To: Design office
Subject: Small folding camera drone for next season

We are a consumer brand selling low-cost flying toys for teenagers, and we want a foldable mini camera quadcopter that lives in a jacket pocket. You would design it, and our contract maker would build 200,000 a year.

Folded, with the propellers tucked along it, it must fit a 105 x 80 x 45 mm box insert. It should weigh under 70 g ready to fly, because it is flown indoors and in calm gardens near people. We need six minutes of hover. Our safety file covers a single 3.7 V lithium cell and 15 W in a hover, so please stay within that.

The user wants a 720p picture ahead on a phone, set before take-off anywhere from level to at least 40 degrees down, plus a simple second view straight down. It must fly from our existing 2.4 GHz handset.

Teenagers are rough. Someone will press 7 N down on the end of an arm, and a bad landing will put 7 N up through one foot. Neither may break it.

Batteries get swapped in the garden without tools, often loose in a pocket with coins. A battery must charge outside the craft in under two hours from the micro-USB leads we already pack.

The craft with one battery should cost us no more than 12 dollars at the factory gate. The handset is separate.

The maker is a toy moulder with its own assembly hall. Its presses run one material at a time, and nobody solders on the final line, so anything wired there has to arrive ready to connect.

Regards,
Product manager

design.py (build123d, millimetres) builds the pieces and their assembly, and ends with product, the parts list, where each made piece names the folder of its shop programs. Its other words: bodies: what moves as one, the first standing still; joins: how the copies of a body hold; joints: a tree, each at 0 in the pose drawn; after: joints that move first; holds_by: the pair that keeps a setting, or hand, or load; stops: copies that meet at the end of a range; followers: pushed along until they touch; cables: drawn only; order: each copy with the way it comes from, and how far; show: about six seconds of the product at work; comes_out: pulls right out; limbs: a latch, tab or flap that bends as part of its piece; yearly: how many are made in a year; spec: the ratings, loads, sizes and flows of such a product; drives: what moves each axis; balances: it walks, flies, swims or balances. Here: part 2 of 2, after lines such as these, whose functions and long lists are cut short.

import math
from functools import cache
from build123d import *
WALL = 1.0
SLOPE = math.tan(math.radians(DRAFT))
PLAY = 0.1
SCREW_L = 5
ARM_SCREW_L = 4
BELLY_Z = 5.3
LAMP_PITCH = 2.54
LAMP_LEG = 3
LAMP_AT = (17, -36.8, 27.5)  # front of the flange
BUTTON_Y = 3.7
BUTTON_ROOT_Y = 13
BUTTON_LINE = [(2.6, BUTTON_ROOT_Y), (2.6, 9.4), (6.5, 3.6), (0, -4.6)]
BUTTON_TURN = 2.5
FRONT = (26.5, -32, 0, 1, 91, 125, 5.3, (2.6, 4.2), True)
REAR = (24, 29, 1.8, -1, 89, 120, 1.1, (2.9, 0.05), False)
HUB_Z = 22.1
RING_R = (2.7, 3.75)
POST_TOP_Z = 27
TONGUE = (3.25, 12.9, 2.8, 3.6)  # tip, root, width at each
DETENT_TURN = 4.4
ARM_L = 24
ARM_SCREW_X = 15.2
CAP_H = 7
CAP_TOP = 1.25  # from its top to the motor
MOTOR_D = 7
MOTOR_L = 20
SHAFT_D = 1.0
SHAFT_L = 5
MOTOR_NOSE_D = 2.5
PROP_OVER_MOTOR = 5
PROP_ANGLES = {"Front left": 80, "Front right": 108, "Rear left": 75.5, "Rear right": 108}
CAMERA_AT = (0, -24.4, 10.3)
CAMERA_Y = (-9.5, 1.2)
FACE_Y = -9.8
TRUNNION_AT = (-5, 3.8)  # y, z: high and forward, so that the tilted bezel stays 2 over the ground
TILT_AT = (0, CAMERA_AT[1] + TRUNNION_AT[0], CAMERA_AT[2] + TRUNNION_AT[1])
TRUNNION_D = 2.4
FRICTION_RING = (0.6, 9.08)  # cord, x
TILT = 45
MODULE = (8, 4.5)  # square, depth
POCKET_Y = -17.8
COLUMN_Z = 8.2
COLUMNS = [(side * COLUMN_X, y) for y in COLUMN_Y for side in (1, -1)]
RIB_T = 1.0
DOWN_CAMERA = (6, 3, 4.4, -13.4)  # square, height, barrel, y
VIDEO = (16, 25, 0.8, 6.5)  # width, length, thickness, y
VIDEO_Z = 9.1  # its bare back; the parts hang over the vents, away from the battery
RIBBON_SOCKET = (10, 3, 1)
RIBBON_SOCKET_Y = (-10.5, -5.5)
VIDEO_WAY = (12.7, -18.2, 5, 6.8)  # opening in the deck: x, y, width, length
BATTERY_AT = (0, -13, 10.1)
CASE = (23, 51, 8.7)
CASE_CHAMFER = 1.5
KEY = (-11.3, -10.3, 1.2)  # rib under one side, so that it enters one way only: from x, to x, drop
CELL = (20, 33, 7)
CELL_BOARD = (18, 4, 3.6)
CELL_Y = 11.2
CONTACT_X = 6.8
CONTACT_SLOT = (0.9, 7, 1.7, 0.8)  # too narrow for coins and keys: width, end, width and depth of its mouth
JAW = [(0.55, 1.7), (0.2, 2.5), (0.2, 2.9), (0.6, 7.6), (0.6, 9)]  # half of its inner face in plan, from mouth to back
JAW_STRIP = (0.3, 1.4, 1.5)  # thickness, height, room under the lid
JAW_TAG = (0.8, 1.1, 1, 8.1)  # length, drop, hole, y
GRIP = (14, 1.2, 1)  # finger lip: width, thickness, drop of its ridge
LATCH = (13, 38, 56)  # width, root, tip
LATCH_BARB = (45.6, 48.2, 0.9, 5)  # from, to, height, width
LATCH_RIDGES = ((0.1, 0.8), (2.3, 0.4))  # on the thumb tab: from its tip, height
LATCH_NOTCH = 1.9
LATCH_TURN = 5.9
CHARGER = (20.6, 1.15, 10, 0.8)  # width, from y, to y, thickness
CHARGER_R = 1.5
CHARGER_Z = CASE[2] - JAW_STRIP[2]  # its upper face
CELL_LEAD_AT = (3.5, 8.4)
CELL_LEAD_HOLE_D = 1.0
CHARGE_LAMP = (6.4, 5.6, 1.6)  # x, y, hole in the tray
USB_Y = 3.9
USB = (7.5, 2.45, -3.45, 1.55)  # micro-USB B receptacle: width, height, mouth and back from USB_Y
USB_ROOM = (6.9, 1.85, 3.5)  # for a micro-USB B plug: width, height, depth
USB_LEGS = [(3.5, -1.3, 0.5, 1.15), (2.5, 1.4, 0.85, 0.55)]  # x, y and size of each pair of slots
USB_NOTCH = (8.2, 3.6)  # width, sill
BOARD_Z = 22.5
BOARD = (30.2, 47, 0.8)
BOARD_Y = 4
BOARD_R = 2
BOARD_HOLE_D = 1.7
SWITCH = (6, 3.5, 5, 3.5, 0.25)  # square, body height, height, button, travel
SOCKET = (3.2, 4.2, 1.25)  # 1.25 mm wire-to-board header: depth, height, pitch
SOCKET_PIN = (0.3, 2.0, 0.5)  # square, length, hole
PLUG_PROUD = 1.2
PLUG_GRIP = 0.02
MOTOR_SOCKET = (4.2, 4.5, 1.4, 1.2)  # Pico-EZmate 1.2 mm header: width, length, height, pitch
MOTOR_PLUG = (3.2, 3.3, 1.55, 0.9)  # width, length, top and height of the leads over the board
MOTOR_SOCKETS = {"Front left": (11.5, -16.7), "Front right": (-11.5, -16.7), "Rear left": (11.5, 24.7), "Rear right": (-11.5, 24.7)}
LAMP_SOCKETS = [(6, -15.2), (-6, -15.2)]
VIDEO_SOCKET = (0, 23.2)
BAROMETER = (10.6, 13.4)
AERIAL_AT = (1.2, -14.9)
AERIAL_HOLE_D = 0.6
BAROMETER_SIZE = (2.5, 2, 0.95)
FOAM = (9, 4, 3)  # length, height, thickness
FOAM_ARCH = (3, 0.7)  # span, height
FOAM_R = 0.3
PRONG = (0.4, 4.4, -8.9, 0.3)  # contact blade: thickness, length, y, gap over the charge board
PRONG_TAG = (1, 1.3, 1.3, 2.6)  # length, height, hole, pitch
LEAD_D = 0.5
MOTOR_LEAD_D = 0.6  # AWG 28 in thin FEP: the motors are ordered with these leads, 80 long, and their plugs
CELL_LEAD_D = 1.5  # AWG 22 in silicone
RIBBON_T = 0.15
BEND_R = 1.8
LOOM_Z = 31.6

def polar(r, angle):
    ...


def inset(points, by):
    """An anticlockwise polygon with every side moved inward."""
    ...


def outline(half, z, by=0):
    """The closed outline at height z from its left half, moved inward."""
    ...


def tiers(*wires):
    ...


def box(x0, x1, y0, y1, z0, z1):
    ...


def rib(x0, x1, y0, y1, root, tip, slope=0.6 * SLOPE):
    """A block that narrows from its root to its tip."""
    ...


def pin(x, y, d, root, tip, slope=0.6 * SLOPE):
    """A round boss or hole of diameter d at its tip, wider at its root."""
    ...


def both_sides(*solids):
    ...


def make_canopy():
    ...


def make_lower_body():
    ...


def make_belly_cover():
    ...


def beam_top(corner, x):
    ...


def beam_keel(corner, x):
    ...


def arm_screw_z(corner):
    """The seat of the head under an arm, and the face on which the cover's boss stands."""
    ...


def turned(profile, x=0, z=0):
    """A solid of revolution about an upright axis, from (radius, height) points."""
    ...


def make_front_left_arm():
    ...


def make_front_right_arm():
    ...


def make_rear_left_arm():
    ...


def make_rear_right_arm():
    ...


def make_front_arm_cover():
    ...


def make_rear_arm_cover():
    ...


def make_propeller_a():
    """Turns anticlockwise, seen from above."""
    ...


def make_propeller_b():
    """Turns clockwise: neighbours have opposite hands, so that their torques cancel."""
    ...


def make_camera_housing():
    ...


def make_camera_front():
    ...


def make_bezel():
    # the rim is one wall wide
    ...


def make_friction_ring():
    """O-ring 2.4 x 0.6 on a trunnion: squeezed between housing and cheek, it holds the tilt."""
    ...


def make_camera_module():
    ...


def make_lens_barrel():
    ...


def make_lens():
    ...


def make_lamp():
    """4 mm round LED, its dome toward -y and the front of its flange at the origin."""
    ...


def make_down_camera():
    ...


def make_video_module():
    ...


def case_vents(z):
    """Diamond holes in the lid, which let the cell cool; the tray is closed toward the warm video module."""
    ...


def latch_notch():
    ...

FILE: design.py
def usb_notch():
    return rib(-USB_NOTCH[0] / 2, USB_NOTCH[0] / 2, -1, WALL + 0.5, CASE[2] + 1, USB_NOTCH[1])


def contact_slots():
    """The ways of the craft's contact blades to the jaws, open at the battery's nose."""
    wide, end, mouth, lead = CONTACT_SLOT
    half = [(mouth / 2, -1), (mouth / 2, 0), (wide / 2, lead), (wide / 2, end)]
    plan = Wire.make_polygon([(CONTACT_X + x, y, CHARGER_Z) for x, y in half + [(-x, y) for x, y in half[::-1]]])
    return both_sides(Solid.extrude(Face(plan), (0, 0, CASE[2] + 2 * WALL - CHARGER_Z)))


def case_outline(z, by=0):
    """The case's outline at height z, moved inward; its front corners are chamfered to lead it into the bay."""
    width, length, _ = CASE
    return outline([(width / 2 - CASE_CHAMFER, 0), (width / 2, CASE_CHAMFER), (width / 2, length)], z, by)


def make_battery_tray():
    width, length, height = CASE
    inner, ledge, lean = width / 2 - WALL, CHARGER_Z - CHARGER[3], 0.6 * SLOPE
    with BuildPart() as tray:
        add(tiers(case_outline(0, height * lean), case_outline(height)))
        chamfer(tray.faces().sort_by(Axis.Z)[0].edges().sort_by(Axis.Y)[0], 0.5)
        add(tiers(case_outline(WALL, WALL + (height - WALL) * lean), case_outline(height, WALL)), mode=Mode.SUBTRACT)
        # ledges under the charge board, stops behind the cell, key
        add(both_sides(rib(CELL_BOARD[0] / 2 + 0.6, inner + 0.3, CASE_CHAMFER, CHARGER[2], WALL - 0.2, ledge), rib(7.6, 7.6 + RIB_T + 0.2, CELL_Y + CELL[1] + 0.5, length - WALL + 0.3, WALL - 0.2, 4)))
        add(box(*KEY[:2], CASE_CHAMFER + 0.3, length - 0.3, -KEY[2], 0.2))
        # finger lip under the latch's tab: the two are pinched and drawn back together
        lip, thick, drop = GRIP
        add([box(-lip / 2, lip / 2, length - 0.5, LATCH[2], 0, thick), rib(-lip / 2, lip / 2, length - 0.5, length + 0.15, thick, height - LATCH_NOTCH),
             rib(-lip / 2 + 0.2, lip / 2 - 0.2, LATCH[2] - 1.4, LATCH[2] - 0.1, 0.2, -drop, 0.15)])
        # room for the latch, the ways to the micro-USB socket and the jaws, the charge lamp's window
        add([latch_notch(), usb_notch(), *contact_slots(), pin(*CHARGE_LAMP, -1, WALL + 0.1, 0)], mode=Mode.SUBTRACT)
    return tray.part


def make_battery_lid():
    width, length, height = CASE
    top, (tongue, root, tip), (barb0, barb1, barb, barb_w) = height + WALL, LATCH, LATCH_BARB
    with BuildPart() as lid:
        add(tiers(case_outline(height), case_outline(top)))
        chamfer(lid.faces().sort_by(Axis.Z)[-1].edges().sort_by(Axis.Y)[0], 0.4)
        # latch: a tongue with a barb, and a ribbed thumb tab that stands clear of the tail; about 2.5 N free it
        add(both_sides(box(tongue / 2, tongue / 2 + 0.6, root, length + 1, height - 1, top + 1)), mode=Mode.SUBTRACT)
        add(box(-tongue / 2, tongue / 2, length - 1, tip, height, top))
        add([rib(-tongue / 2 + 0.3, tongue / 2 - 0.3, tip - back - 1.3, tip - back, top - 0.2, top + rise, 0.2) for back, rise in LATCH_RIDGES])
        with BuildSketch(Plane.YZ):
            Polygon((barb0, top), (barb1, top), (barb1, top + barb), (barb1 - 0.5, top + barb), align=None)
        extrude(amount=barb_w / 2, both=True)
        extrude(case_vents(height), amount=WALL, mode=Mode.SUBTRACT)
        # wall between pouch and charge board, tongue over the socket, lips that locate the lid and hold the board down
        inner = width / 2 - WALL - 0.05
        add(rib(-inner + 0.1, inner - 0.1, CHARGER[2] + PLAY / 2, CELL_Y - PLAY / 2, height + 0.2, WALL + CELL_BOARD[2] + 0.4))
        add(box(-USB_NOTCH[0] / 2 + 0.15, USB_NOTCH[0] / 2 - 0.15, 0, WALL, CHARGER_Z - CHARGER[3] + 0.2, height))
        add(both_sides(box(inner - RIB_T, inner, CELL_Y + 2, length - WALL - 0.05, height - 0.5, height + 0.2), box(inner - RIB_T, inner, CASE_CHAMFER + 1, CHARGER[2] - 1, CHARGER_Z + 0.05, height + 0.2)))
        # slots over the contact jaws
        add(contact_slots(), mode=Mode.SUBTRACT)
    return lid.part


def make_contact_jaw():
    """A strip bent on edge, drawn as the blade spreads it. It stands on z = 0, the charge board's face, with a solder tag under each side."""
    (thick, height, _), (tag, drop, _, tag_y) = JAW_STRIP, JAW_TAG
    inner, mouth = JAW[-1][0], JAW[0][1]
    with BuildPart() as jaw:
        with BuildSketch():
            for grow, mode in ((thick, Mode.ADD), (0, Mode.SUBTRACT)):
                with BuildSketch(mode=mode) as plan:
                    Polygon(*inset(JAW + [(-x, y) for x, y in JAW[::-1]], -grow), align=None)
                    fillet(plan.vertices().group_by(Axis.Y)[-1], 0.4 + grow)
            with Locations((0, mouth)):
                Rectangle(4, 2, align=(Align.CENTER, Align.MAX), mode=Mode.SUBTRACT)
        extrude(amount=height)
        add(both_sides(box(inner, inner + thick, tag_y - tag / 2, tag_y + tag / 2, -drop, 0.1)))
    return jaw.part


def make_charge_board():
    width, front, back, thick = CHARGER
    with BuildPart() as board:
        with BuildSketch():
            with Locations((0, (front + back) / 2)):
                RectangleRounded(width, back - front, CHARGER_R)
            with Locations(*((side * CONTACT_X + way * (JAW[-1][0] + JAW_STRIP[0] / 2), JAW_TAG[3]) for side in (1, -1) for way in (1, -1))):
                Circle(JAW_TAG[2] / 2, mode=Mode.SUBTRACT)
            with Locations((0, CELL_LEAD_AT[1])), GridLocations(2 * CELL_LEAD_AT[0], 0, 2, 1):
                Circle(CELL_LEAD_HOLE_D / 2, mode=Mode.SUBTRACT)
            for x, y, across, along in USB_LEGS:
                with Locations((x, USB_Y + y), (-x, USB_Y + y)):
                    SlotOverall(max(across, along), min(across, along), rotation=90 * (along > across), mode=Mode.SUBTRACT)
        extrude(amount=thick)
    return board.part


def make_charge_socket():
    """Micro-USB B receptacle, its mouth toward -y."""
    width, height, mouth, back = USB
    with BuildPart() as receptacle:
        add(box(-width / 2, width / 2, mouth, back, 0, height))
        chamfer(receptacle.edges().filter_by(Axis.Y).group_by(Axis.Z)[0], 0.3)
        with BuildSketch(Plane((0, mouth, height / 2), x_dir=(1, 0, 0), z_dir=(0, -1, 0))) as room:
            Rectangle(*USB_ROOM[:2])
            chamfer(room.vertices().group_by(Axis.Y)[0], 0.75)
            with Locations((0, 0.35)):
                Rectangle(5, 0.6, mode=Mode.SUBTRACT)
        extrude(amount=-USB_ROOM[2], mode=Mode.SUBTRACT)
        add(both_sides(*(box(x - 0.15, x + 0.15, y - 0.15, y + 0.15, -CHARGER[3], 0.3) for x, y, *_ in USB_LEGS)))
    return receptacle.part


def make_cell():
    with BuildPart() as cell:
        Box(*CELL, align=(Align.CENTER, Align.MIN, Align.MIN))
        fillet(cell.edges().filter_by(Axis.Y), 2)
    return cell.part


def make_cell_board():
    with BuildPart() as board:
        Box(*CELL_BOARD, align=(Align.CENTER, Align.MAX, Align.MIN))
        fillet(board.faces().sort_by(Axis.Y)[0].edges(), 0.5)
    return board.part


def make_contact_blade():
    """It hangs from z = 0, the flight board's underside, by two solder tags; its rear end, which spreads the jaw, is narrowed."""
    (thick, length, _, gap), (tag, height, _, pitch) = PRONG, PRONG_TAG
    half = [(thick / 2, -length / 2), (thick / 2, length / 2 - 0.4), (thick / 4, length / 2)]
    with BuildPart() as prong:
        with BuildSketch():
            Polygon(*half, *((-x, y) for x, y in half[::-1]), align=None)
        extrude(amount=-(BOARD_Z - BATTERY_AT[2] - CHARGER_Z - gap))
        with Locations((0, pitch / 2), (0, -pitch / 2)):
            Box(thick, tag, height, align=(Align.CENTER, Align.CENTER, Align.MIN))
    return prong.part


def socket_pins(ways):
    return [((k - (ways - 1) / 2) * SOCKET[2], 0) for k in range(ways)]


def board_holes():
    """Every hole that takes another piece: (x, y, diameter)."""
    sockets = [(at, 2) for at in LAMP_SOCKETS] + [(VIDEO_SOCKET, 4)]
    return ([(x, y, BOARD_HOLE_D) for x, y in COLUMNS] + [(side * CONTACT_X, PRONG[2] + way * PRONG_TAG[3] / 2, PRONG_TAG[2]) for side in (1, -1) for way in (1, -1)] + [(*AERIAL_AT, AERIAL_HOLE_D)]
            + [(x + dx, y, SOCKET_PIN[2]) for (x, y), ways in sockets for dx, _ in socket_pins(ways)])


def make_flight_board():
    with BuildPart() as board:
        with BuildSketch():
            with Locations((0, BOARD_Y)):
                RectangleRounded(*BOARD[:2], BOARD_R)
            for x, y, d in board_holes():
                with Locations((x, y)):
                    Circle(d / 2, mode=Mode.SUBTRACT)
        extrude(amount=BOARD[2])
    return board.part


def plug_body(ways, z0, z1, grip=0):
    """The part of a 1.25 mm plug that enters its socket, with its key."""
    half, deep = (ways - 1) * SOCKET[2] / 2 + 1.1 + grip, 1.15 + grip
    return [box(-half, half, -deep, deep, z0, z1), box(-0.4, 0.4, 1, SOCKET[0] / 2, z0 + 1, z1)]


def socket(ways):
    depth, height, pitch = SOCKET
    with BuildPart() as header:
        Box((ways - 1) * pitch + 3, depth, height, align=(Align.CENTER, Align.CENTER, Align.MIN))
        add(plug_body(ways, 1, height + 1), mode=Mode.SUBTRACT)
        with Locations(*socket_pins(ways)):
            Box(SOCKET_PIN[0], SOCKET_PIN[0], SOCKET_PIN[1], align=(Align.CENTER, Align.CENTER, Align.MAX))
    return header.part


def plug(ways):
    depth, height, pitch = SOCKET
    with BuildPart() as housing:
        add(plug_body(ways, 1, height, PLUG_GRIP))
        with Locations((0, 0, height)):
            Box((ways - 1) * pitch + 3, depth, PLUG_PROUD, align=(Align.CENTER, Align.CENTER, Align.MIN))
    return housing.part


def make_socket():
    return socket(2)


def make_plug():
    return plug(2)


def make_video_socket():
    return socket(4)


def make_video_plug():
    return plug(4)


def motor_plug_body(top, grip=0):
    """A motor's flat plug, which is pressed in from above; its leads leave toward -y through a narrower neck."""
    width, length = (size / 2 + grip for size in MOTOR_PLUG[:2])
    return [box(-width, width, -length, length, 0.3, top), box(-MOTOR_SOCKET[3], MOTOR_SOCKET[3], -MOTOR_SOCKET[1] / 2, 0, 0.45, top)]


def make_motor_socket():
    with BuildPart() as header:
        Box(*MOTOR_SOCKET[:3], align=(Align.CENTER, Align.CENTER, Align.MIN))
        add(motor_plug_body(MOTOR_PLUG[2]), mode=Mode.SUBTRACT)
    return header.part


def make_motor_plug():
    with BuildPart() as housing:
        add(motor_plug_body(MOTOR_PLUG[2], PLUG_GRIP))
    return housing.part


def make_switch_body():
    """Tactile switch 6 x 6 x 5, surface mount."""
    square, height, _, button, _ = SWITCH
    with BuildPart() as switch:
        Box(square, square, height, align=(Align.CENTER, Align.CENTER, Align.MIN))
        with Locations((0, 0, height)):
            Cylinder(button / 2 + 0.1, 2.6, mode=Mode.SUBTRACT)
        with GridLocations(7.4, 4.5, 2, 2):
            Box(1.6, 0.7, 0.3, align=(Align.CENTER, Align.CENTER, Align.MIN))
    return switch.part


def make_switch_button():
    _, height, top, diameter, _ = SWITCH
    with BuildPart() as button:
        with BuildSketch(Plane.XY.offset(height - 0.8)):
            Circle(diameter / 2)
        extrude(amount=top - height + 0.8)
        chamfer(button.faces().sort_by(Axis.Z)[-1].edges(), 0.15)
    return button.part


def make_barometer():
    with BuildPart() as sensor:
        Box(*BAROMETER_SIZE, align=(Align.CENTER, Align.CENTER, Align.MIN), rotation=(0, 0, 90))
    return sensor.part


def foam_outline():
    (length, height, _), (span, rise) = FOAM, FOAM_ARCH
    half = [(span / 2, rise), (span / 2, 0), (length / 2, 0), (length / 2, height)]
    return half + [(-x, y) for x, y in half[::-1]]


def make_barometer_foam():
    """An arch of open-cell foam: only its two feet are stuck down, and its bare crown lies on the sensor's port."""
    with BuildPart() as foam:
        with BuildSketch() as arch:
            Polygon(*foam_outline(), align=None)
            fillet(arch.vertices(), FOAM_R)
        extrude(amount=FOAM[2] / 2, both=True)
    return foam.part


def make_motor_can():
    """The can's front face lies on z = 0."""
    with BuildPart() as can:
        Cylinder(MOTOR_D / 2, MOTOR_L, align=(Align.CENTER, Align.CENTER, Align.MAX))
        fillet(can.edges().group_by(Axis.Z)[-1], 0.4)
        with Locations((0, 0, 0.2)):
            Cylinder(MOTOR_NOSE_D / 2, 0.6)
        with Locations((0, 0, -MOTOR_L)):
            Cylinder(MOTOR_D / 2 - 0.5, 0.8, mode=Mode.SUBTRACT)
        with PolarLocations(MOTOR_D * 0.3, 3, 90):
            Hole(0.35, 0.6)
        with Locations((0, 0, 0.5)):
            Hole(SHAFT_D / 2 + 0.03, MOTOR_L - 1.5)
    return can.part


def make_motor_shaft():
    with BuildPart() as shaft:
        with Locations((0, 0, SHAFT_L)):
            Cylinder(SHAFT_D / 2, SHAFT_L + MOTOR_L - 3, align=(Align.CENTER, Align.CENTER, Align.MAX))
        chamfer(shaft.edges().group_by(Axis.Z)[-1], 0.1)
    return shaft.part


def tapping_screw(length):
    """Pan head 1.4 mm screw for plastics, cross recess."""
    with BuildPart() as screw:
        add(turned([(0, -length), (0.15, -length), (0.7, 1.1 - length), (0.7, 0), (1.33, 0), (1.33, 0.65), (0.95, 1.15), (0, 1.15)]))
        with BuildSketch(Plane.XY.offset(1.15)):
            Rectangle(1.5, 0.35)
            Rectangle(0.35, 1.5)
        extrude(amount=-0.6, mode=Mode.SUBTRACT)
    return screw.part


def make_screw():
    return tapping_screw(SCREW_L)


def make_arm_screw():
    return tapping_screw(ARM_SCREW_L)


ARMS = {"Front left": (FRONT, 1), "Front right": (FRONT, -1), "Rear left": (REAR, 1), "Rear right": (REAR, -1)}
HANDS = {"Propeller A": ("Front left", "Rear right"), "Propeller B": ("Front right", "Rear left")}
BOARD_TOP = BOARD_Z + BOARD[2]


def arm_place(name):
    (x, y, lift, way, folded, *_), side = ARMS[name]
    return Location((side * x, y, HUB_Z + lift), (0, 0, way * folded if side > 0 else 180 - way * folded))


def motor_place(name):
    return arm_place(name) * Location((ARM_L, 0, ARMS[name][0][6] + CAP_H - CAP_TOP))


def propeller_place(name):
    return Location(motor_place(name).position + (0, 0, PROP_OVER_MOTOR), (0, 0, PROP_ANGLES[name]))


def on_knuckle(name, x, y, z):
    """A point given about the front left pivot's axis, at this arm's corner."""
    (px, py, lift, way, *_), side = ARMS[name]
    return [side * (px + x), py + way * y, z + lift]


if __name__ == "__main__":
    camera, battery, flip = Location(CAMERA_AT), Location(BATTERY_AT), Rotation(180, 0, 0)
    front_cover, rear_cover, can, shaft = make_front_arm_cover(), make_rear_arm_cover(), make_motor_can(), make_motor_shaft()
    propeller_a, propeller_b, screw, arm_screw = make_propeller_a(), make_propeller_b(), make_screw(), make_arm_screw()
    lamp, jaw, prong, header, housing = make_lamp(), make_contact_jaw(), make_contact_blade(), make_socket(), make_plug()
    ring, clockwise_can, clockwise_shaft = make_friction_ring(), make_motor_can(), make_motor_shaft()
    motor_header, motor_housing = make_motor_socket(), make_motor_plug()
    headers = [Location((x, y, BOARD_TOP), (0, 0, 180)) for x, y in LAMP_SOCKETS]
    motor_headers = [Location((x, y, BOARD_TOP), (0, 0, 180 * (y > 0))) for x, y in MOTOR_SOCKETS.values()]
    charger = battery * Location((0, 0, CHARGER_Z), (0, 180, 0))
    assembly = Compound(children=[
        Location() * make_lower_body(),  # Lower body-1
        Location() * make_canopy(),  # Canopy-1
        Location() * make_belly_cover(),  # Belly cover-1
        arm_place("Front left") * make_front_left_arm(),  # Front left arm-1
        arm_place("Front right") * make_front_right_arm(),  # Front right arm-1
        arm_place("Rear left") * make_rear_left_arm(),  # Rear left arm-1
        arm_place("Rear right") * make_rear_right_arm(),  # Rear right arm-1
        *[arm_place(name) * front_cover for name in list(ARMS)[:2]],  # Front arm cover
        *[arm_place(name) * rear_cover for name in list(ARMS)[2:]],  # Rear arm cover
        *[motor_place(name) * can for name in HANDS["Propeller A"]],  # Motor can
        *[motor_place(name) * shaft for name in HANDS["Propeller A"]],  # Motor shaft
        *[motor_place(name) * clockwise_can for name in HANDS["Propeller B"]],  # Clockwise motor can
        *[motor_place(name) * clockwise_shaft for name in HANDS["Propeller B"]],  # Clockwise motor shaft
        *[propeller_place(name) * propeller_a for name in HANDS["Propeller A"]],  # Propeller A
        *[propeller_place(name) * propeller_b for name in HANDS["Propeller B"]],  # Propeller B
        *[arm_place(name) * Location((ARM_SCREW_X, 0, arm_screw_z(ARMS[name][0])[0])) * flip * arm_screw for name in ARMS],  # Arm screw
        *[Location(on_knuckle(name, 0, 0, POST_TOP_Z + WALL)) * screw for name in ARMS],  # Pivot screw
        *[Location((x, y, COLUMN_Z - WALL)) * flip * screw for x, y in COLUMNS],  # Belly screw
        *[Location((x, y, BOARD_TOP)) * screw for x, y in (COLUMNS[0], COLUMNS[3])],  # Board screw
        camera * make_camera_housing(),  # Camera housing-1
        camera * make_camera_front(),  # Camera front-1
        camera * make_bezel(),  # Bezel-1
        *[camera * Location((side * FRICTION_RING[1], *TRUNNION_AT), (0, 90, 0)) * ring for side in (1, -1)],  # Friction ring
        camera * make_camera_module(),  # Camera module-1
        camera * make_lens_barrel(),  # Lens barrel-1
        camera * make_lens(),  # Lens-1
        Location((0, DOWN_CAMERA[3], BELLY_Z + WALL)) * make_down_camera(),  # Downward camera-1
        Location((0, VIDEO[3], VIDEO_Z), (0, 180, 0)) * make_video_module(),  # Video module-1
        *[Location((side * LAMP_AT[0], *LAMP_AT[1:])) * lamp for side in (1, -1)],  # Nose LED
        Location((0, 0, BOARD_Z)) * make_flight_board(),  # Flight board-1
        Location((0, BUTTON_Y, BOARD_TOP)) * make_switch_body(),  # Switch body-1
        Location((0, BUTTON_Y, BOARD_TOP)) * make_switch_button(),  # Switch button-1
        *[place * motor_header for place in motor_headers],  # Motor socket
        *[place * motor_housing for place in motor_headers],  # Motor plug
        *[place * header for place in headers],  # Socket
        *[place * housing for place in headers],  # Plug
        Location((*VIDEO_SOCKET, BOARD_TOP)) * make_video_socket(),  # Video socket-1
        Location((*VIDEO_SOCKET, BOARD_TOP)) * make_video_plug(),  # Video plug-1
        Location((*BAROMETER, BOARD_TOP)) * make_barometer(),  # Barometer-1
        Location((*BAROMETER, BOARD_TOP), (90, 90, 0)) * make_barometer_foam(),  # Barometer foam-1
        *[Location((side * CONTACT_X, PRONG[2], BOARD_Z)) * prong for side in (1, -1)],  # Contact blade
        battery * make_battery_tray(),  # Battery tray-1
        battery * make_battery_lid(),  # Battery lid-1
        charger * make_charge_board(),  # Charge board-1
        charger * Location((0, USB_Y, CHARGER[3])) * make_charge_socket(),  # Charge socket-1
        *[battery * Location((side * CONTACT_X, 0, CHARGER_Z)) * jaw for side in (1, -1)],  # Contact jaw
        battery * Location((0, CELL_Y, WALL)) * make_cell(),  # Cell-1
        battery * Location((0, CELL_Y, WALL)) * make_cell_board(),  # Cell protection board-1
    ])

GREY = "#55565a plastic"
MOTOR, CLOCKWISE_MOTOR = (f"coreless motor 7 x 20, shaft 1, 3.7 V, 48000 rpm, {way}" for way in ("anticlockwise, white and black leads", "clockwise, red and blue leads"))
CAMERA = "camera module 720p, 8 x 8, with lens and ribbon"
LIPO = "lithium polymer pouch cell 702035, 3.7 V, 450 mAh, 25 C, with 12 A protection board and thermistor"
TACT = "tactile switch 6 x 6 x 5, surface mount, 1.6 N"
UP, DOWN, AHEAD, ASTERN = [0, 0, 1], [0, 0, -1], [0, -1, 0], [0, 1, 0]
NUMBER = {name: k + 1 for k, name in enumerate(ARMS)}
COVER = {name: f"{name.split()[0]} arm cover-{1 + (side < 0)}" for name, (_, side) in ARMS.items()}
PROPELLER = {name: f"{hand}-{k + 1}" for hand, names in HANDS.items() for k, name in enumerate(names)}
CAN, SHAFT = ({name: f"{motor} {part}-{k + 1}" for motor, names in zip(("Motor", "Clockwise motor"), HANDS.values()) for k, name in enumerate(names)} for part in ("can", "shaft"))
OPEN = {f"{name.lower()} fold": corner[5] for name, (corner, _) in ARMS.items()}


def copies(name, count):
    return [f"{name}-{k + 1}" for k in range(count)]


def made(name, material="ABS", finish=GREY, **more):
    return {name: {"folder": name.lower().replace(" ", "_"), "material": material, "finish": finish, **more}}


def bought(name, sold_as, material, finish, grams):
    return {name: {"bought": sold_as, "material": material, "finish": finish, "grams": grams}}


def put(names, way, travel):
    return {"put": names if isinstance(names, list) else [names], "from": way, "travel": travel}


def fold_joint(name):
    corner, side = ARMS[name]
    first = {f"front {name.split()[1]} fold": FRONT[5]} if corner is REAR else {}
    return {"name": f"{name.lower()} fold", "type": "hinge", "on": "body", "moves": f"{name.lower()} arm", "at": on_knuckle(name, 0, 0, HUB_Z), "axis": [0, 0, -side * corner[3]],
            "range": [0, corner[5]], "holds_by": [f"{name.lower()} detent", "Lower body-1"], **({"after": first} if first else {})}


def rotor_joint(name):
    return {"name": f"{name.lower()} rotor", "type": "hinge", "on": f"{name.lower()} arm", "moves": f"{name.lower()} propeller", "at": list(motor_place(name).position),
            "axis": UP if name in HANDS["Propeller A"] else DOWN, "after": OPEN}


def detent_limb(name):
    tip, root, _, width = TONGUE
    place, keel = arm_place(name), beam_keel(ARMS[name][0], root)
    return {"name": f"{name.lower()} detent", "of": f"{name} arm-1", "box": [[tip - 0.1, -width / 2 - 0.01, -1.6], [root, width / 2 + 0.01, 2]],
            "at": list((place * Location((root, 0, keel + WALL / 2))).position), "axis": list(Plane(place).y_dir), "range": [0, DETENT_TURN]}


def laid(body, corners, radius=BEND_R):
    """A cable's points and directions along straight runs, with a bend of this radius at each corner."""
    corners = [Vector(corner) for corner in corners]
    ways = [(b - a).normalized() for a, b in zip(corners, corners[1:])]
    points = [(corners[0], ways[0])]
    for corner, before, after in zip(corners[1:], ways, ways[1:]):
        back = radius * math.tan(math.radians(before.get_angle(after)) / 2)
        points += [(corner - before * back, before), (corner + after * back, after)]
    points.append((corners[-1], ways[-1]))
    apart = [point for point, following in zip(points, points[1:]) if (following[0] - point[0]).length > 0.3] + points[-1:]
    return [[body, [round(v, 2) for v in at], [round(v, 3) for v in way]] for at, way in apart]


def cable(d, colour, *stretches):
    return {"d": d, "finish": f"{colour} rubber", "through": [point for stretch in stretches for point in stretch]}


def into_plug(at, ways, k):
    """The last two corners of the lead that enters a plug's pin k from above."""
    x = at[0] + math.copysign(1, at[1]) * socket_pins(ways)[k][0]
    return [(x, at[1], LOOM_Z), (x, at[1], BOARD_TOP + SOCKET[1] + PLUG_PROUD)]


def motor_lead(name, k):
    """From under the motor up the groove, along the trough, round the hub's ring and through the hollow ear, where it swings with the arm, then in a slack loop to its plug."""
    corner, side = ARMS[name]
    s, rear, ring, apart = 1 - 2 * k, corner[6] + CAP_H - CAP_TOP - MOTOR_L, sum(RING_R) / 2, MOTOR_LEAD_D / 2 + 0.02
    groove, low, level, leaves = ARM_L - MOTOR_D / 2 - apart, rear - 1.5, 2.8 - 2 * apart * k, 115 + 22 * k
    trough = [(x, s * y, beam_top(corner, x) - drop) for x, y, drop in ((groove, apart, 0.8), (17.9, apart, 0.8), (ARM_SCREW_X + 0.9, 1.85, 0.7), (ARM_SCREW_X - 0.9, 1.85, 0.7), (11.3, apart, 0.7))]
    in_arm = [(ARM_L, s * MOTOR_D / 8, rear + 0.4), (ARM_L, s * MOTOR_D / 8, low), (groove, s * apart, low), *trough, (5.6, -0.55 + apart * s, 2.2), (3.75, -0.55, level - 0.1 * (1 - k)),
              *((*polar(ring + 0.08, leaves * share), level) for share in (0.33, 0.62)), (*polar(ring, leaves), level), (*polar(ring, leaves), level + BEND_R + 0.1)]
    place = arm_place(name)
    on_arm = [(place * Location((x, side * corner[3] * y, z))).position for x, y, z in in_arm]
    (x, y), out, z = MOTOR_SOCKETS[name], -corner[3], BOARD_TOP + MOTOR_PLUG[3]
    x, y = x - out * s * MOTOR_SOCKET[3] / 2, y + out * MOTOR_SOCKET[1] / 2
    slack = [on_knuckle(name, u, v + 0.7 * k, w) for u, v, w in ((-8, 2.2, 28.4), (-12, 2.6 if corner is FRONT else 1, 28.6))]
    loop = [(x - side * 4, y - 8, z + 1)] if corner is FRONT else [(x - side * 5.5, y + 2, 29.5 + 0.7 * k), (x - side * 5, y + 7, z + 1.5 + 0.7 * k)]
    colour = (("red", "blue"), ("white", "black"))[name in HANDS["Propeller A"]][k]
    return cable(MOTOR_LEAD_D, colour, laid(f"{name.lower()} arm", on_arm), laid("body", [*slack, *loop, (x, y + out * (4.5 if corner is FRONT else 6), z), (x, y, z)]))


def lamp_lead(side, k):
    x, y, z = LAMP_AT
    x = side * x + (1 - 2 * k) * LAMP_PITCH / 2
    pin_at = into_plug(LAMP_SOCKETS[side < 0], 2, k)
    return cable(LEAD_D, ("red", "black")[k], laid("body", [(x, y + LAMP_LEG, z), (x, y + LAMP_LEG + 1.6, z - 0.1), (pin_at[0][0], -26, z - 0.6), (pin_at[0][0], -20, LOOM_Z), *pin_at]))


def video_lead(k):
    """Over the board, down through the deck, and under the battery onto the video module's back."""
    pin_at, step, low = into_plug(VIDEO_SOCKET, 4, k), 0.55 * (k - 1.5), VIDEO_Z + LEAD_D / 2
    x, y = VIDEO_WAY[0] + 1.1 + step, VIDEO_WAY[1] - 2.3
    return cable(LEAD_D, ("black", "green", "yellow", "red")[k], laid("body", [
        *pin_at[::-1], (8.7 + step, 12, LOOM_Z + 0.8), (8.7 + step, -14, LOOM_Z + 1), (x, y, LOOM_Z - 2), (x, y, low), (x, -14.6 + step, low),
        (5.2 + step, -11.6 + step, low), (5.2 + step, VIDEO[3] - VIDEO[1] / 2 + 2, low)]))


def ribbons():
    """The forward camera's has a slack arch for the tilt, and passes over the downward camera."""
    y, z, level = *CAMERA_AT[1:], VIDEO_Z - VIDEO[2] - RIBBON_SOCKET[2] / 2
    front, second = (VIDEO[3] + at - RIBBON_SOCKET[1] / 2 for at in RIBBON_SOCKET_Y)
    over, back = BELLY_Z + WALL + DOWN_CAMERA[1] + 0.4, DOWN_CAMERA[3] + DOWN_CAMERA[0] / 2
    return [cable(RIBBON_T, "orange", laid("camera", [(0, y + FACE_Y + WALL + MODULE[1], z), (0, y + CAMERA_Y[1] + 0.2, z)]),
                  laid("body", [(0, POCKET_Y - 3.2, z + 2), (0, POCKET_Y - 1.8, z + 4), (0, POCKET_Y, z + 0.6), (0, POCKET_Y + 2.5, over), (0, back + 1, over), (0, front - 1.5, level), (0, front, level)], 0.6)),
            cable(RIBBON_T, "orange", laid("body", [(0, back, level - 0.9), (0, second - 1.6, level - 0.9), (0, second - 0.7, level), (0, second, level)], 0.6))]


def cell_lead(side):
    """From the cell's protection board up through the charge board, where it is soldered from above before the lid goes on."""
    x, y = side * CELL_LEAD_AT[0], BATTERY_AT[1] + CELL_LEAD_AT[1]
    return cable(CELL_LEAD_D, "red" if side > 0 else "black", laid("battery", [(x, y, BATTERY_AT[2] + z) for z in (WALL + CELL_BOARD[2], CHARGER_Z - CHARGER[3])]))


def aerials():
    """Quarter-wave wires for 2.4 GHz: the receiver's in the nose, the video module's in the belly."""
    low, end = VIDEO_Z + LEAD_D / 2, VIDEO[3] + VIDEO[1] / 2 - 1.5
    return [cable(LEAD_D, "white", laid("body", [(*AERIAL_AT, BOARD_TOP), (*AERIAL_AT, 27), (AERIAL_AT[0], -43, 27)])),
            cable(LEAD_D, "grey", laid("body", [(5.5, end, low), (5.5, end + 4, low), (6.5, 33, low - 1.5), (-7, 33, low - 1.5)]))]


SOCKETS, PLUGS = ([*copies(f"Motor {kind}", 4), *copies(kind.title(), 2), f"Video {kind}-1"] for kind in ("socket", "plug"))

product = {
    "name": "Foldable mini camera quadcopter",
    "yearly": 200000,
    "pieces": {
        **made("Lower body"), **made("Canopy", finish="#68696c plastic"), **made("Belly cover"),
        **made("Front left arm"), **made("Front right arm"), **made("Rear left arm"), **made("Rear right arm"),
        **made("Front arm cover"), **made("Rear arm cover"),
        **made("Propeller A", "PP", "#68696c plastic"), **made("Propeller B", "PP", "#68696c plastic"),
        **made("Camera housing"), **made("Camera front"), **made("Bezel", finish="silver paint"),
        **made("Battery tray"), **made("Battery lid"),
        **made("Contact blade", "brass C260", "gold"), **made("Contact jaw", "phosphor bronze", "gold", flexible=True),
        **made("Flight board", "FR4", "green"), **made("Charge board", "FR4", "green"), **made("Barometer foam", "foam", "black foam"),
        **bought("Motor can", MOTOR, "steel, nickel plated", "nickel", 3.31), **bought("Motor shaft", MOTOR, "stainless steel", "steel", 0.18),
        **bought("Clockwise motor can", CLOCKWISE_MOTOR, "steel, nickel plated", "nickel", 3.31), **bought("Clockwise motor shaft", CLOCKWISE_MOTOR, "stainless steel", "steel", 0.18),
        **bought("Camera module", CAMERA, "plastic", "black plastic", 0.4), **bought("Lens barrel", CAMERA, "aluminium", "aluminium", 0.05),
        **bought("Lens", CAMERA, "glass", "#1d1b2c plastic", 0.1),
        **bought("Downward camera", "camera module VGA, 6 x 6, with lens and ribbon", "plastic", "black plastic", 0.25),
        **bought("Video module", "Wi-Fi video module for two cameras, 3.7 V, 1 W", "FR4", "blue plastic", 1.2),
        **bought("Nose LED", "white LED, 4 mm round, diffused, 3 V 20 mA", "epoxy", "white plastic", 0.15),
        **bought("Switch body", TACT, "pa6", "black plastic", 0.25), **bought("Switch button", TACT, "pom", "grey plastic", 0.03),
        **bought("Barometer", "pressure sensor BMP280, LGA 2 x 2.5, 3 V", "steel", "steel", 0.01),
        **bought("Motor socket", "wire-to-board header 1.2 mm, Pico-EZmate 78171 type, 2 ways, surface mount, 3 A", "lcp", "black plastic", 0.04),
        **bought("Motor plug", "crimp plug 1.2 mm, Pico-EZmate 78172 type, 2 ways, keyed, 3 A on AWG 28", "pa6", "black plastic", 0.03),
        **bought("Charge socket", "micro-USB B receptacle, surface mount with four shell legs, 1.8 A", "steel, nickel plated", "nickel", 0.2),
        **bought("Socket", "wire-to-board header 1.25 mm, 2 ways, upright, 1 A", "pa6", "white plastic", 0.05),
        **bought("Plug", "crimp plug 1.25 mm, 2 ways, keyed, 1 A", "pa6", "white plastic", 0.04),
        **bought("Video socket", "wire-to-board header 1.25 mm, 4 ways, upright, 1 A", "pa6", "white plastic", 0.08),
        **bought("Video plug", "crimp plug 1.25 mm, 4 ways, keyed, 1 A", "pa6", "white plastic", 0.07),
        **bought("Cell", LIPO, "foil pouch, lithium polymer", "silver foil", 9.5), **bought("Cell protection board", LIPO, "circuit board under polyimide tape", "yellow tape", 0.5),
        **{name: {"bought": f"TAPPING 1.4x{SCREW_L}", "finish": "blackened steel"} for name in ("Pivot screw", "Belly screw", "Board screw")},
        "Friction ring": {"bought": f"ORING {TRUNNION_D}x{FRICTION_RING[0]}", "material": "rubber NBR", "finish": "black rubber"},
        "Arm screw": {"bought": f"TAPPING 1.4x{ARM_SCREW_L}", "finish": "blackened steel"},
    },
    "bodies": {
        "body": ["Lower body-1"],
        **{f"{name.lower()} arm": [f"{name} arm-1", COVER[name], CAN[name], f"Arm screw-{k}"] for name, k in NUMBER.items()},
        **{f"{name.lower()} propeller": [PROPELLER[name], SHAFT[name]] for name in ARMS},
        "camera": ["Camera housing-1", "Camera front-1", "Bezel-1", "Camera module-1", "Lens barrel-1", "Lens-1", *copies("Friction ring", 2)],
        "battery": ["Battery tray-1", "Battery lid-1", "Charge board-1", "Charge socket-1", *copies("Contact jaw", 2), "Cell-1", "Cell protection board-1"],
        "switch button": ["Switch button-1"],
    },

    "joins": [
        *[[CAN[name], f"{name} arm-1", "press"] for name in ARMS],
        *[[PROPELLER[name], SHAFT[name], "press"] for name in ARMS],
        ["Camera front-1", "Camera housing-1", "glue"], ["Bezel-1", "Camera front-1", "glue"], ["Camera module-1", "Camera front-1", "glue"],
        *[[part, "Camera module-1", "glue"] for part in ("Lens barrel-1", "Lens-1")],  # as sold: screwed in, focused and locked with glue
        # these four stick by double-sided tape
        ["Downward camera-1", "Belly cover-1", "glue"], ["Video module-1", "Belly cover-1", "glue"], ["Barometer foam-1", "Flight board-1", "glue"], ["Cell-1", "Battery tray-1", "glue"],
        *[[lamp, "Lower body-1", "glue"] for lamp in copies("Nose LED", 2)],
        *[[part, "Flight board-1", "solder"] for part in ["Switch body-1", "Barometer-1", *SOCKETS, *copies("Contact blade", 2)]],
        *[[part, "Charge board-1", "solder"] for part in ["Charge socket-1", *copies("Contact jaw", 2)]],
        *[[a, b, "press"] for a, b in zip(PLUGS, SOCKETS)],  # friction locks, pulled out by hand
        ["Battery lid-1", "Battery tray-1", "weld"],  # ultrasonic, which traps the charge board; the rim is drawn as welded, without its ridge
    ],
    "joints": [
        *map(fold_joint, ARMS), *map(rotor_joint, ARMS),
        {"name": "camera tilt", "type": "hinge", "on": "body", "moves": "camera", "at": list(TILT_AT), "axis": [1, 0, 0], "range": [0, TILT],
         "holds_by": ["Friction ring-1", "Belly cover-1"]},
        {"name": "battery", "type": "slide", "on": "body", "moves": "battery", "at": list(BATTERY_AT), "axis": ASTERN, "range": [0, CASE[1]], "comes_out": True,
         "after": {"latch": LATCH_TURN}, "holds_by": ["latch", "Lower body-1"]},
        {"name": "switch", "type": "slide", "on": "body", "moves": "switch button", "at": [0, BUTTON_Y, BOARD_TOP + SWITCH[2]], "axis": DOWN, "range": [0, SWITCH[4]]},
    ],
    "limbs": [
        *map(detent_limb, ARMS),
        {"name": "power button", "of": "Canopy-1", "box": [[-BUTTON_LINE[2][0], BUTTON_LINE[3][1], BOARD_TOP + SWITCH[2]], [BUTTON_LINE[2][0], BUTTON_ROOT_Y, 38]], "at": [0, BUTTON_ROOT_Y, 36.6], "axis": [1, 0, 0], "range": [0, BUTTON_TURN]},
        {"name": "latch", "of": "Battery lid-1", "box": [[-LATCH[0] / 2 - 0.3, LATCH[1], CASE[2] - 0.1], [LATCH[0] / 2 + 0.3, LATCH[2] + 0.1, CASE[2] + 2]],
         "at": [0, BATTERY_AT[1] + LATCH[1], BATTERY_AT[2] + CASE[2] + WALL / 2], "axis": [-1, 0, 0], "range": [0, LATCH_TURN]},
    ],
    "followers": [
        *[{"joint": f"{name.lower()} detent", "between": [f"{name.lower()} detent", "Lower body-1"], "toward": -1} for name in ARMS],
        {"joint": "switch", "between": ["Switch button-1", "power button"], "toward": -1},
    ],
    "stops": [
        *[{"joint": f"{name.lower()} fold", "at": at, "between": [f"{name} arm-1", "Lower body-1"]} for name, (corner, _) in ARMS.items() for at in (0, corner[5])],
        *[{"joint": "camera tilt", "at": at, "between": ["Camera housing-1", "Lower body-1"]} for at in (0, TILT)],
        {"joint": "battery", "at": 0, "between": ["Battery lid-1", "Lower body-1"]},
    ],
    # direct drive, 0.74 mN m an ampere, rated at 1.4 A. The blades take 5.6 mm of torque to thrust: full throttle is 2.5 A, 22,000 rpm and 29 gf (23 gf on a half-spent cell);
    # a hover takes 15 gf, 0.85 mN m and 1.2 A
    "drives": [{"joint": f"{name.lower()} rotor", "by": [CAN[name], SHAFT[name]], "rated": 0.001, "peak": 0.0018, "speed": 132000} for name in ARMS],
    "balances": True,
    # USB: 5 V from the charge board's micro-USB socket; its charger gives the cell 0.3 A, about 100 minutes, with the battery out of the craft
    # VBAT: the cell through its protection board, AWG 22 leads, jaws and contact blades; 3.0 to 4.2 V, 3.3 to 4 A hovering and 10.5 A at most (the cell gives 11 A)
    # +3V0: regulator U1, 40 mA of its 300, started by the button and held by the controller; controller U2, inertial sensor U3, barometer U4, receiver U5
    # VIDEO: VBAT through Q6, 0.27 A, with the serial line in four leads from J9; the two cameras hang on the video module's ribbons
    # motors: switches Q1 to Q4 (5.7 A) with flyback diodes, 3 A plugs J3 to J6, two AWG 28 leads each, 1.2 A hovering and 2.5 A in bursts; no brakes or encoders;
    # the four are wired alike, red or white on plus, and each diagonal has the motor of its propeller's hand
    # cut-off: comparators U6 on a 10 milliohm shunt per motor; 3 A for 0.5 s in any of them latches off Q7 in the motors' common feed, without the controller;
    # its level does not yet fall with the throttle, so a stall in a hover, 2.7 A, is left to the controller
    # lamps: switch Q5 and 68 ohm each, J7 and J8, 18 mA at most
    # stop: the handset's stop key or a lost signal drops the gates, and their pull-downs keep the motors off while the controller has no supply;
    # the controller also drops them when the cell's sag and the inertial sensor show a blocked propeller, and switches craft and video off when left idle
    "cables": [*(motor_lead(name, k) for name in ARMS for k in (0, 1)), *(lamp_lead(side, k) for side in (1, -1) for k in (0, 1)), *map(video_lead, range(4)),
               *ribbons(), *map(cell_lead, (1, -1)), *aerials()],
    "order": [
        *[{"group": f"{name.lower()} arm", "steps": [{"put": [f"{name} arm-1"]}, put([CAN[name], SHAFT[name]], UP, 15), put(COVER[name], UP, 15), put(f"Arm screw-{k}", DOWN, 8)]}
          for name, k in NUMBER.items()],
        {"group": "camera", "steps": [{"put": ["Camera front-1"]}, put("Bezel-1", AHEAD, 5), put(["Camera module-1", "Lens barrel-1", "Lens-1"], ASTERN, 8), put("Camera housing-1", ASTERN, 10),
                                      put("Friction ring-1", [1, 0, 0], 4), put("Friction ring-2", [-1, 0, 0], 4)]},
        {"group": "belly", "steps": [{"put": ["Belly cover-1"]}, put("Video module-1", UP, 18), put("Downward camera-1", UP, 18), put("@camera", UP, 20)]},
        {"group": "board", "steps": [{"put": ["Flight board-1"]}, put("Barometer-1", UP, 5), put(["Switch body-1", "Switch button-1"], UP, 5), put(SOCKETS, UP, 6),
                                     put(copies("Contact blade", 2), DOWN, 5), put("Barometer foam-1", UP, 8)]},
        {"group": "charger", "steps": [{"put": ["Charge board-1"]}, put("Charge socket-1", DOWN, 4), put(copies("Contact jaw", 2), UP, 4)]},
        {"group": "battery", "steps": [{"put": ["Battery tray-1"]}, put(["Cell-1", "Cell protection board-1"], UP, 12), put("@charger", UP, 8), put("Battery lid-1", UP, 6)]},
        {"put": ["Lower body-1"]},
        {"put": copies("Nose LED", 2), "path": [[0, 7, 0], [0, 0, 10]]},
        put("@belly", DOWN, 20), put(copies("Belly screw", 4), DOWN, 10),
        put("@board", UP, 15), put(copies("Board screw", 2), UP, 12),
        *[put(f"@{name.lower()} arm", UP, 32) for name in ARMS],
        put(PLUGS, UP, 10),
        put("Canopy-1", UP, 20), put(copies("Pivot screw", 4), UP, 15),
        put("@battery", ASTERN, 52),
        put([PROPELLER["Rear left"], PROPELLER["Rear right"]], UP, 10), put([PROPELLER["Front left"], PROPELLER["Front right"]], UP, 10),
    ],
    "show": [
        {"move": {name: angle for name, angle in OPEN.items() if "front" in name}, "seconds": 1},
        {"move": {name: angle for name, angle in OPEN.items() if "rear" in name}, "seconds": 1},
        {"move": {"power button": BUTTON_TURN}, "seconds": 0.3},
        {"move": {"power button": 0}, "light": True, "seconds": 0.3},
        {"move": {"camera tilt": TILT}, "seconds": 0.6},
        {"move": {f"{name.lower()} rotor": 2880 for name in ARMS}, "seconds": 3, "steady": True},
    ],
    "spec": {"grams": 54, "volts": 3.7, "watts": 15, "run_hours": 0.1, "size": [None, None, 40],
             "loads": [{"on": f"{name} arm-1", "newtons": 7, "way": way, "at": list((arm_place(name) * Location((ARM_L, 0, z))).position)}
                       for name, way, z in (("Rear left", DOWN, REAR[6]), ("Front left", UP, -HUB_Z))]},
}
